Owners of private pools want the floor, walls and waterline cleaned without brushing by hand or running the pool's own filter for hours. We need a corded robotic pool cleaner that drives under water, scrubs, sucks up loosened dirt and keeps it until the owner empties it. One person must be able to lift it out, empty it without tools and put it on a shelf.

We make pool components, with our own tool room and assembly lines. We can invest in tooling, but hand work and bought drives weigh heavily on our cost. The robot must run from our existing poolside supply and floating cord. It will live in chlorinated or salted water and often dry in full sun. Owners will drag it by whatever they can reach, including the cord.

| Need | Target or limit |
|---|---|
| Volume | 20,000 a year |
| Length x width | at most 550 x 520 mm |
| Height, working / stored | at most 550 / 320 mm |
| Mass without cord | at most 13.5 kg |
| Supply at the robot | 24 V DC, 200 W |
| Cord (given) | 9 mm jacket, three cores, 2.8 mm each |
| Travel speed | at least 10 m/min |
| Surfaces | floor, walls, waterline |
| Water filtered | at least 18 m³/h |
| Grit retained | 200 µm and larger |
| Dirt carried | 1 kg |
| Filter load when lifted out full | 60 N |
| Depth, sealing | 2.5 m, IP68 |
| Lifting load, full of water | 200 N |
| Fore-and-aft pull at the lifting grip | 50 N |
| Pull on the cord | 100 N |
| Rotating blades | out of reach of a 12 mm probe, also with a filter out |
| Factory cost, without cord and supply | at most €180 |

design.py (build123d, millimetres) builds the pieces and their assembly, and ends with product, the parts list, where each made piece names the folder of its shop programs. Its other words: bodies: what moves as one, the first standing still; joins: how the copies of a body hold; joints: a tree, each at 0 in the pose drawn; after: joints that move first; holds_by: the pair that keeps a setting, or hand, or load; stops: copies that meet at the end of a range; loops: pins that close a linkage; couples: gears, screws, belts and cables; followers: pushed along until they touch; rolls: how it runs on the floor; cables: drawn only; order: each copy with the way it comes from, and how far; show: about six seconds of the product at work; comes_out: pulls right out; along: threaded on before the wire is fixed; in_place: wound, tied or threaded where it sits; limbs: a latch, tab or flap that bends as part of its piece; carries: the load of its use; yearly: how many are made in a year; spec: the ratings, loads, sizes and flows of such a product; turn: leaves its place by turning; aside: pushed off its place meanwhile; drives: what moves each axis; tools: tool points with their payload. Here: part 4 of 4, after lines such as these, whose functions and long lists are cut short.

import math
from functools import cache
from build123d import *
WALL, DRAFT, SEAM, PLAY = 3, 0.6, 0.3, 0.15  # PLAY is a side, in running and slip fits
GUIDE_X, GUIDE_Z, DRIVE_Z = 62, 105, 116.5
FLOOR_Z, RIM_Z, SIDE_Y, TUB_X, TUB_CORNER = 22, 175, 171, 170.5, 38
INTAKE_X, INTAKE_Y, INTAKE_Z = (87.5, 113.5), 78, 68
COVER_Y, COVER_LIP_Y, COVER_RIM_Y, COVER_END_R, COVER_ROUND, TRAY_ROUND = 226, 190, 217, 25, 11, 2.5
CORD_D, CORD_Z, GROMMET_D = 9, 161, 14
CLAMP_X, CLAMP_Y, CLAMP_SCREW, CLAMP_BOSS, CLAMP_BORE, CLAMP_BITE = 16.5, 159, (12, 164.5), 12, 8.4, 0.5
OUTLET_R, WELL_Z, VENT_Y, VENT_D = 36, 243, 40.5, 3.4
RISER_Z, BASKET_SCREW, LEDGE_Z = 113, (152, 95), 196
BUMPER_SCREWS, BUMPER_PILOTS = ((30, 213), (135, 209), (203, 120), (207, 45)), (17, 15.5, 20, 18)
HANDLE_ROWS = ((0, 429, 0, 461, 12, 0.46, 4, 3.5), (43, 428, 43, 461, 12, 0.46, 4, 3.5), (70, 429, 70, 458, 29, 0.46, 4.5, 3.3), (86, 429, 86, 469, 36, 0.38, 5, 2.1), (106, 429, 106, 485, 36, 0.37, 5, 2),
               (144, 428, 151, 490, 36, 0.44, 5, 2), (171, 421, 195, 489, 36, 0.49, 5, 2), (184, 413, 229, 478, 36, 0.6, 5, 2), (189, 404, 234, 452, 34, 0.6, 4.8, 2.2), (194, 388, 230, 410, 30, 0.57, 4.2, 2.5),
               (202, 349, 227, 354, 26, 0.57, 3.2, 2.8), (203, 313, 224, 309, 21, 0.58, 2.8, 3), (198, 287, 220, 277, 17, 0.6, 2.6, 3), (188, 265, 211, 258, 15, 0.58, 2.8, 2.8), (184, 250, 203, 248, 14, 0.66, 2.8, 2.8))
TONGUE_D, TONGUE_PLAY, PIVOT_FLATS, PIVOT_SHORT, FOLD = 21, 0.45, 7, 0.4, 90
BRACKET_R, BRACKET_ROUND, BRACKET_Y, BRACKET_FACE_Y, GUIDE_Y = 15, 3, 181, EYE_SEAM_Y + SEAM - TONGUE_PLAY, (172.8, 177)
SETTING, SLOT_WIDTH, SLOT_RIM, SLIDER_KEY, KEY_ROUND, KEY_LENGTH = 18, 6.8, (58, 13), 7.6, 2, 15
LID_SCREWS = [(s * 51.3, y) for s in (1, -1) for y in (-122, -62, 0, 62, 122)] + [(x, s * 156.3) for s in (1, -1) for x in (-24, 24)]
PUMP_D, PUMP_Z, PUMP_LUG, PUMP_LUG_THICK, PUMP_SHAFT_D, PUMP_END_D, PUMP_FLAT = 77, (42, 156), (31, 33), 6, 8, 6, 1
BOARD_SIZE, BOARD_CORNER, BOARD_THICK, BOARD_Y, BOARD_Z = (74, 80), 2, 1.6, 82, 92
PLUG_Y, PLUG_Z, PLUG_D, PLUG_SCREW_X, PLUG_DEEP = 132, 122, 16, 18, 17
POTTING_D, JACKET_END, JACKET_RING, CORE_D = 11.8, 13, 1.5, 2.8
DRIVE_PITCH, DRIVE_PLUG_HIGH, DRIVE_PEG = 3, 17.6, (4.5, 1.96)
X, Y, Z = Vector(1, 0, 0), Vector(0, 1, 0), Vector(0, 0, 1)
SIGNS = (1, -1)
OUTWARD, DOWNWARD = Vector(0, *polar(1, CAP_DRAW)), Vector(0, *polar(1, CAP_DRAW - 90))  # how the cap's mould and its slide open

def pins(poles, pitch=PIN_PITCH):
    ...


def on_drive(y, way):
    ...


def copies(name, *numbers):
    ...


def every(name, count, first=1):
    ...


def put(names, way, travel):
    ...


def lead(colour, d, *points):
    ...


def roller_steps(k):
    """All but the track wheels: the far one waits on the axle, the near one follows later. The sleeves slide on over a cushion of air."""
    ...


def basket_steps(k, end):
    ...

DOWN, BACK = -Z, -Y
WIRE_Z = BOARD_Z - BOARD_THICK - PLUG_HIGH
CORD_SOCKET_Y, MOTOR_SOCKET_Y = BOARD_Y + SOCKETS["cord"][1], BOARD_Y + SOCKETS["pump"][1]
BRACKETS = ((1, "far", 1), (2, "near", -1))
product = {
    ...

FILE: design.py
    # Rails: 24 V DC at the robot, 8.3 A, from the poolside supply, which holds the stop switch; through the cord's red and black cores, a 12 A fuse and a surge diode.
    #        The supply limits its current to 8.3 A, under the 10 A of the inlet plug; the bulk capacitor gives the pulses, and the motors start in turn.
    #        5 V and 3.3 V, 20 mA from the board's regulators, for the gate driver, the microcontroller, the shunt's amplifier and the tilt sensor. The yellow core carries the commands.
    # Pump motor: 6.3 A, 10 A peak; low-side transistor with freewheel diode and an amplified shunt, 0.25 V an ampere, on which the controller's comparator cuts each pulse at 10 A; two 1.3 mm2 leads from the pump socket.
    # Gearmotor: 1.3 A, 2.6 A peak; 3.6 A reversing bridge with shunt; two 0.75 mm2 leads from the drive socket, which is of another series than the pump's.
    # The tilt sensor sits on the board. There is no brake, encoder or fan: the water cools the pump motor through its head.
    "cables": [
        lead("blue", CORD_D, ((0, COVER_Y + 4, CORD_Z), BACK), ((0, CLAMP_Y, CORD_Z), BACK), ((0, PLUG_Y, CORD_Z + PLUG_Y - CLAMP_Y), DOWN), ((0, PLUG_Y, PLUG_Z - JACKET_END), DOWN)),
        *(lead(colour, CORE_D, ((0.7 * u, PLUG_Y, PLUG_Z - JACKET_END), DOWN), ((u, PLUG_Y, 70), DOWN), ((u, (PLUG_Y + CORD_SOCKET_Y) / 2, 60), BACK), ((u, CORD_SOCKET_Y, 70), Z), ((u, CORD_SOCKET_Y, WIRE_Z), Z))
          for colour, u in zip(("black", "yellow", "red"), pins(3))),
        *(lead(colour, CORE_D, ((u - 17, MOTOR_SOCKET_Y, WIRE_Z), DOWN), ((u - 17, MOTOR_SOCKET_Y - 12, 62), BACK), ((u - 17, 40, 62), BACK)) for colour, u in zip(("black", "red"), pins(2))),
        *(lead(colour, 1.8, ((u + 17, MOTOR_SOCKET_Y, BOARD_Z - BOARD_THICK - DRIVE_PLUG_HIGH), DOWN), ((u + 17, MOTOR_SOCKET_Y - 12, 62 + u), BACK), *(((PUMP_D / 2 + 1.8, y, 62 + u), BACK) for y in (14, -14)),
               ((u + 28, -42, 63 + u), (-0.8, -0.6, 0)), ((u + 17, -47, 76), Z), ((u + 17, -47, DRIVE_Z - 30), Z))
          for colour, u in zip(("white", "brown"), pins(2, DRIVE_PITCH))),
    ],
    "order": [  # meshes, knob bolts and nuts are laid in the moulds
        {"put": ["Tub-1"]},
        put(every("Drain flap", 2), DOWN, 6), put(every("Basket catch", 4), Z, 140), put(every("Catch screw", 4), Z, 150),
        {"group": "motor unit", "steps": [
            {"put": ["Motor box-1"]},
            put(["Drive seal-1"], BACK, 10),
            {"group": "pump head", "steps": [{"put": ["Pump head-1"]}, put(["Pump seal-1"], DOWN, 14), put(["Head ring-1"], Z, 12)]}, put(["@pump head"], DOWN, 130),
            {"put": ["Gearmotor-1", "Gearmotor shaft-1"], "path": [[0, 28, 0], [0, 0, -110]]}, put(every("Gearmotor screw", 4), DOWN, 115),
            put(["Pump motor-1", "Pump shaft-1"], DOWN, 180), put(every("Pump screw", 4), DOWN, 120),
            {"group": "board", "steps": [{"put": ["Control board-1"]}, put(["Cord socket-1", "Motor socket-1", "Drive socket-1"], DOWN, 8)]},
            put(["@board"], DOWN, 50), put(every("Board screw", 4), DOWN, 55),
            {"group": "cord", "steps": [{"put": ["Cord plug-1"]}, put(["Jacket ring-1"], DOWN, 20), {"put": ["Potting-1"], "in_place": "poured"}]},
            put(["Plug ring-1"], Z, 6), put(["@cord"], Z, 15), put(every("Plug screw", 2), Z, 15),
            put(["Cord connector-1", "Motor connector-1", "Drive connector-1"], DOWN, 45),
            {"group": "lid", "steps": [{"put": ["Box lid-1"]}, put(["Lid gasket-1"], Z, 8), put(["Desiccant-1"], Z, 8)]},
            put(["@lid"], DOWN, 20), put(every("Lid screw", len(LID_SCREWS)), DOWN, 15),
            put(["Drive pin-1"], BACK, 16), put(["Set screw-1"], on_drive(0, -1).y_axis.direction, 8),
            put(["Impeller-1"], Z, 28), put(["Impeller screw-1"], Z, 12), put(["Impeller guard-1"], Z, 35), put(every("Guard screw", 2), Z, 55)]},
        put(["@motor unit"], Z, 140), put(every("Ear screw", 4), Z, 145), put(["Roof float-1"], Z, 25),
        *(step for k, out, grommet, clamp in ((1, Y, "Cord grommet-1", [put(["Cord clamp-1"], Z, 8), put(every("Clamp screw", 2), DOWN, 16)]), (2, BACK, "Blind grommet-1", [])) for step in (
            {"group": f"slider {k}", "steps": [{"put": [f"Knob nut-{k}"]}, put([f"Slider-{k}"], out, 12)]},
            {"group": f"side {k}", "steps": [{"put": [f"Side plate-{k}"]}, put([grommet], out, 8), put([f"Slot guide-{k}"], out, 6), put([f"@slider {k}"], -out, 40), put([f"Slot back-{k}"], -out, 8), *clamp]},
            put([f"@side {k}"], out, 45), put(every("Plate screw", 4, 4 * k - 3), -out, 16))),
        put(["Top shell-1"], Z, 80), put(every("Shell screw", 4), Z, 55),
        put(every("Shoulder", 2), Z, 60), put(every("Shoulder screw", 4), Y, 16), put(every("Shoulder screw", 4, 5), BACK, 16),
        {"group": "bumper", "steps": [{"put": ["Upper bumper-1"]}, put(["Lower bumper-1"], DOWN, 20), put(every("Bumper screw", 4 * len(BUMPER_SCREWS)), DOWN, 30)]},
        put(["@bumper"], Z, 130), put(every("Lug screw", 4), DOWN, 155),
        # The far cover brings the axles, and the rollers slide onto them; each track is stretched over the lead-ins of its wheels
        put(["Drive pulley-2", *every("Guide wheel", 2, 3)], Y, 36), {"put": ["Track-2"], "in_place": "wound"},
        {"group": "far cover", "steps": [{"put": ["Side cover-1"]}, put(every("Axle", 2), BACK, 20), put(copies("Track wheel", 2, 4), BACK, 450)]},
        put(["@far cover"], Y, 460), put(every("Cover screw", 4), Y, 30),
        {"group": "front roller", "steps": roller_steps(1)}, put(["@front roller"], BACK, 420),
        {"group": "rear roller", "steps": roller_steps(2)}, put(["@rear roller"], BACK, 420),
        put(["Drive pulley-1", *every("Guide wheel", 2), "Trim float-1", *copies("Track wheel", 1, 3)], BACK, 60), {"put": ["Track-1"], "in_place": "wound"},
        put(["Side cover-2"], BACK, 50), put(every("Cover screw", 4, 5), BACK, 30),
        {"group": "handle", "steps": [
            {"put": ["Handle frame-1"]}, put(["Grip insert-1"], DOWN, 10),
            *(step for k, out, bracket in ((1, Y, "Far bracket-1"), (2, BACK, "Near bracket-1")) for step in (
                put([bracket], out, 25), put([f"Pivot plug-{k}"], out, 15), put([f"Leg screw-{3 * k}"], -out, 30),
                *(put([f"{name}-{k}"], out * OUTWARD.Y + Z * OUTWARD.Z, 80) for name in ("Float core", "Float cap")),
                put([f"Leg inlay-{k}"], out, 40), put(every("Leg screw", 2, 3 * k - 2), -out, 30)))]},
        # The sliders lie back in their housings while the handle comes down; the bolts then draw their lugs into the brackets
        {**put(["@handle"], Z, 80), "aside": {f"{name}-{k}": [0, s * (GUIDE_Y[1] - SIDE_Y - KEY_LENGTH - SEAM), 0] for name in ("Slider", "Knob nut") for k, _, s in BRACKETS}},
        *(step for k, side in ((1, 1), (2, -1)) for step in (
            {"group": f"knob {k}", "steps": [{"put": [f"Knob bolt-{k}"]}, put([f"Knob-{k}"], Y * side, 30)]}, put([f"@knob {k}"], Y * side, 50))),
        *(step for k, end in ((1, 1), (2, -1)) for step in ({"group": f"basket {k}", "steps": basket_steps(k, end)}, put([f"@basket {k}"], Z, 230))),
    ],
    "show": [
        {"move": {"impeller": 1800, "drive": 480, "front flap": 50, "rear flap": 50}, "seconds": 1.6, "steady": True},
        {"move": {"impeller": 3600, "drive": 0}, "seconds": 1.6, "steady": True},
        {"move": {"handle.turn": FOLD, "front flap": 0, "rear flap": 0}, "seconds": 0.7},
        {"move": {"front basket": 220, "rear basket": 220}, "seconds": 0.8},
        {"move": {"front basket": 0, "rear basket": 0}, "seconds": 0.5},
        {"move": {"handle.turn": 0, "far knob": 360, "near knob": 360}, "seconds": 0.6},
        {"move": {"far setting": SETTING, "near setting": -SETTING}, "seconds": 0.5},
        {"move": {"far knob": 0, "near knob": 0}, "seconds": 0.3},
    ],
    "tools": [{"on": f"Basket-{k}", "at": [s * sum(INTAKE_X) / 2, 0, RISER_Z], "payload_kg": 0.5} for k, s in enumerate(SIGNS, 1)],  # the dirt
    "carries": [{"on": every("Basket", 2), "newtons": 60}],  # full of water and dirt
    "spec": {"grams": 11800,
             "volts": 24, "watts": 200, "ip": 68,
             "loads": [{"on": "Handle frame-1", "newtons": 200, "way": [0, 0, 1], "at": [0, 0, HANDLE_ROWS[0][1]]},  # lifted out of the pool, full of water
                       {"on": "Handle frame-1", "newtons": 50, "way": [1, 0, 0], "at": [-HANDLE_ROWS[0][4], 0, 445]}],  # tipped or dragged by the grip
             "flows": [{"of": "water", "bar": 0.05, "in": [sum(INTAKE_X) / 2, 0, FLOOR_Z + 4], "out": [0, 0, WELL_Z + 15], "open": {"front flap": 60, "rear flap": 60}}]},
}
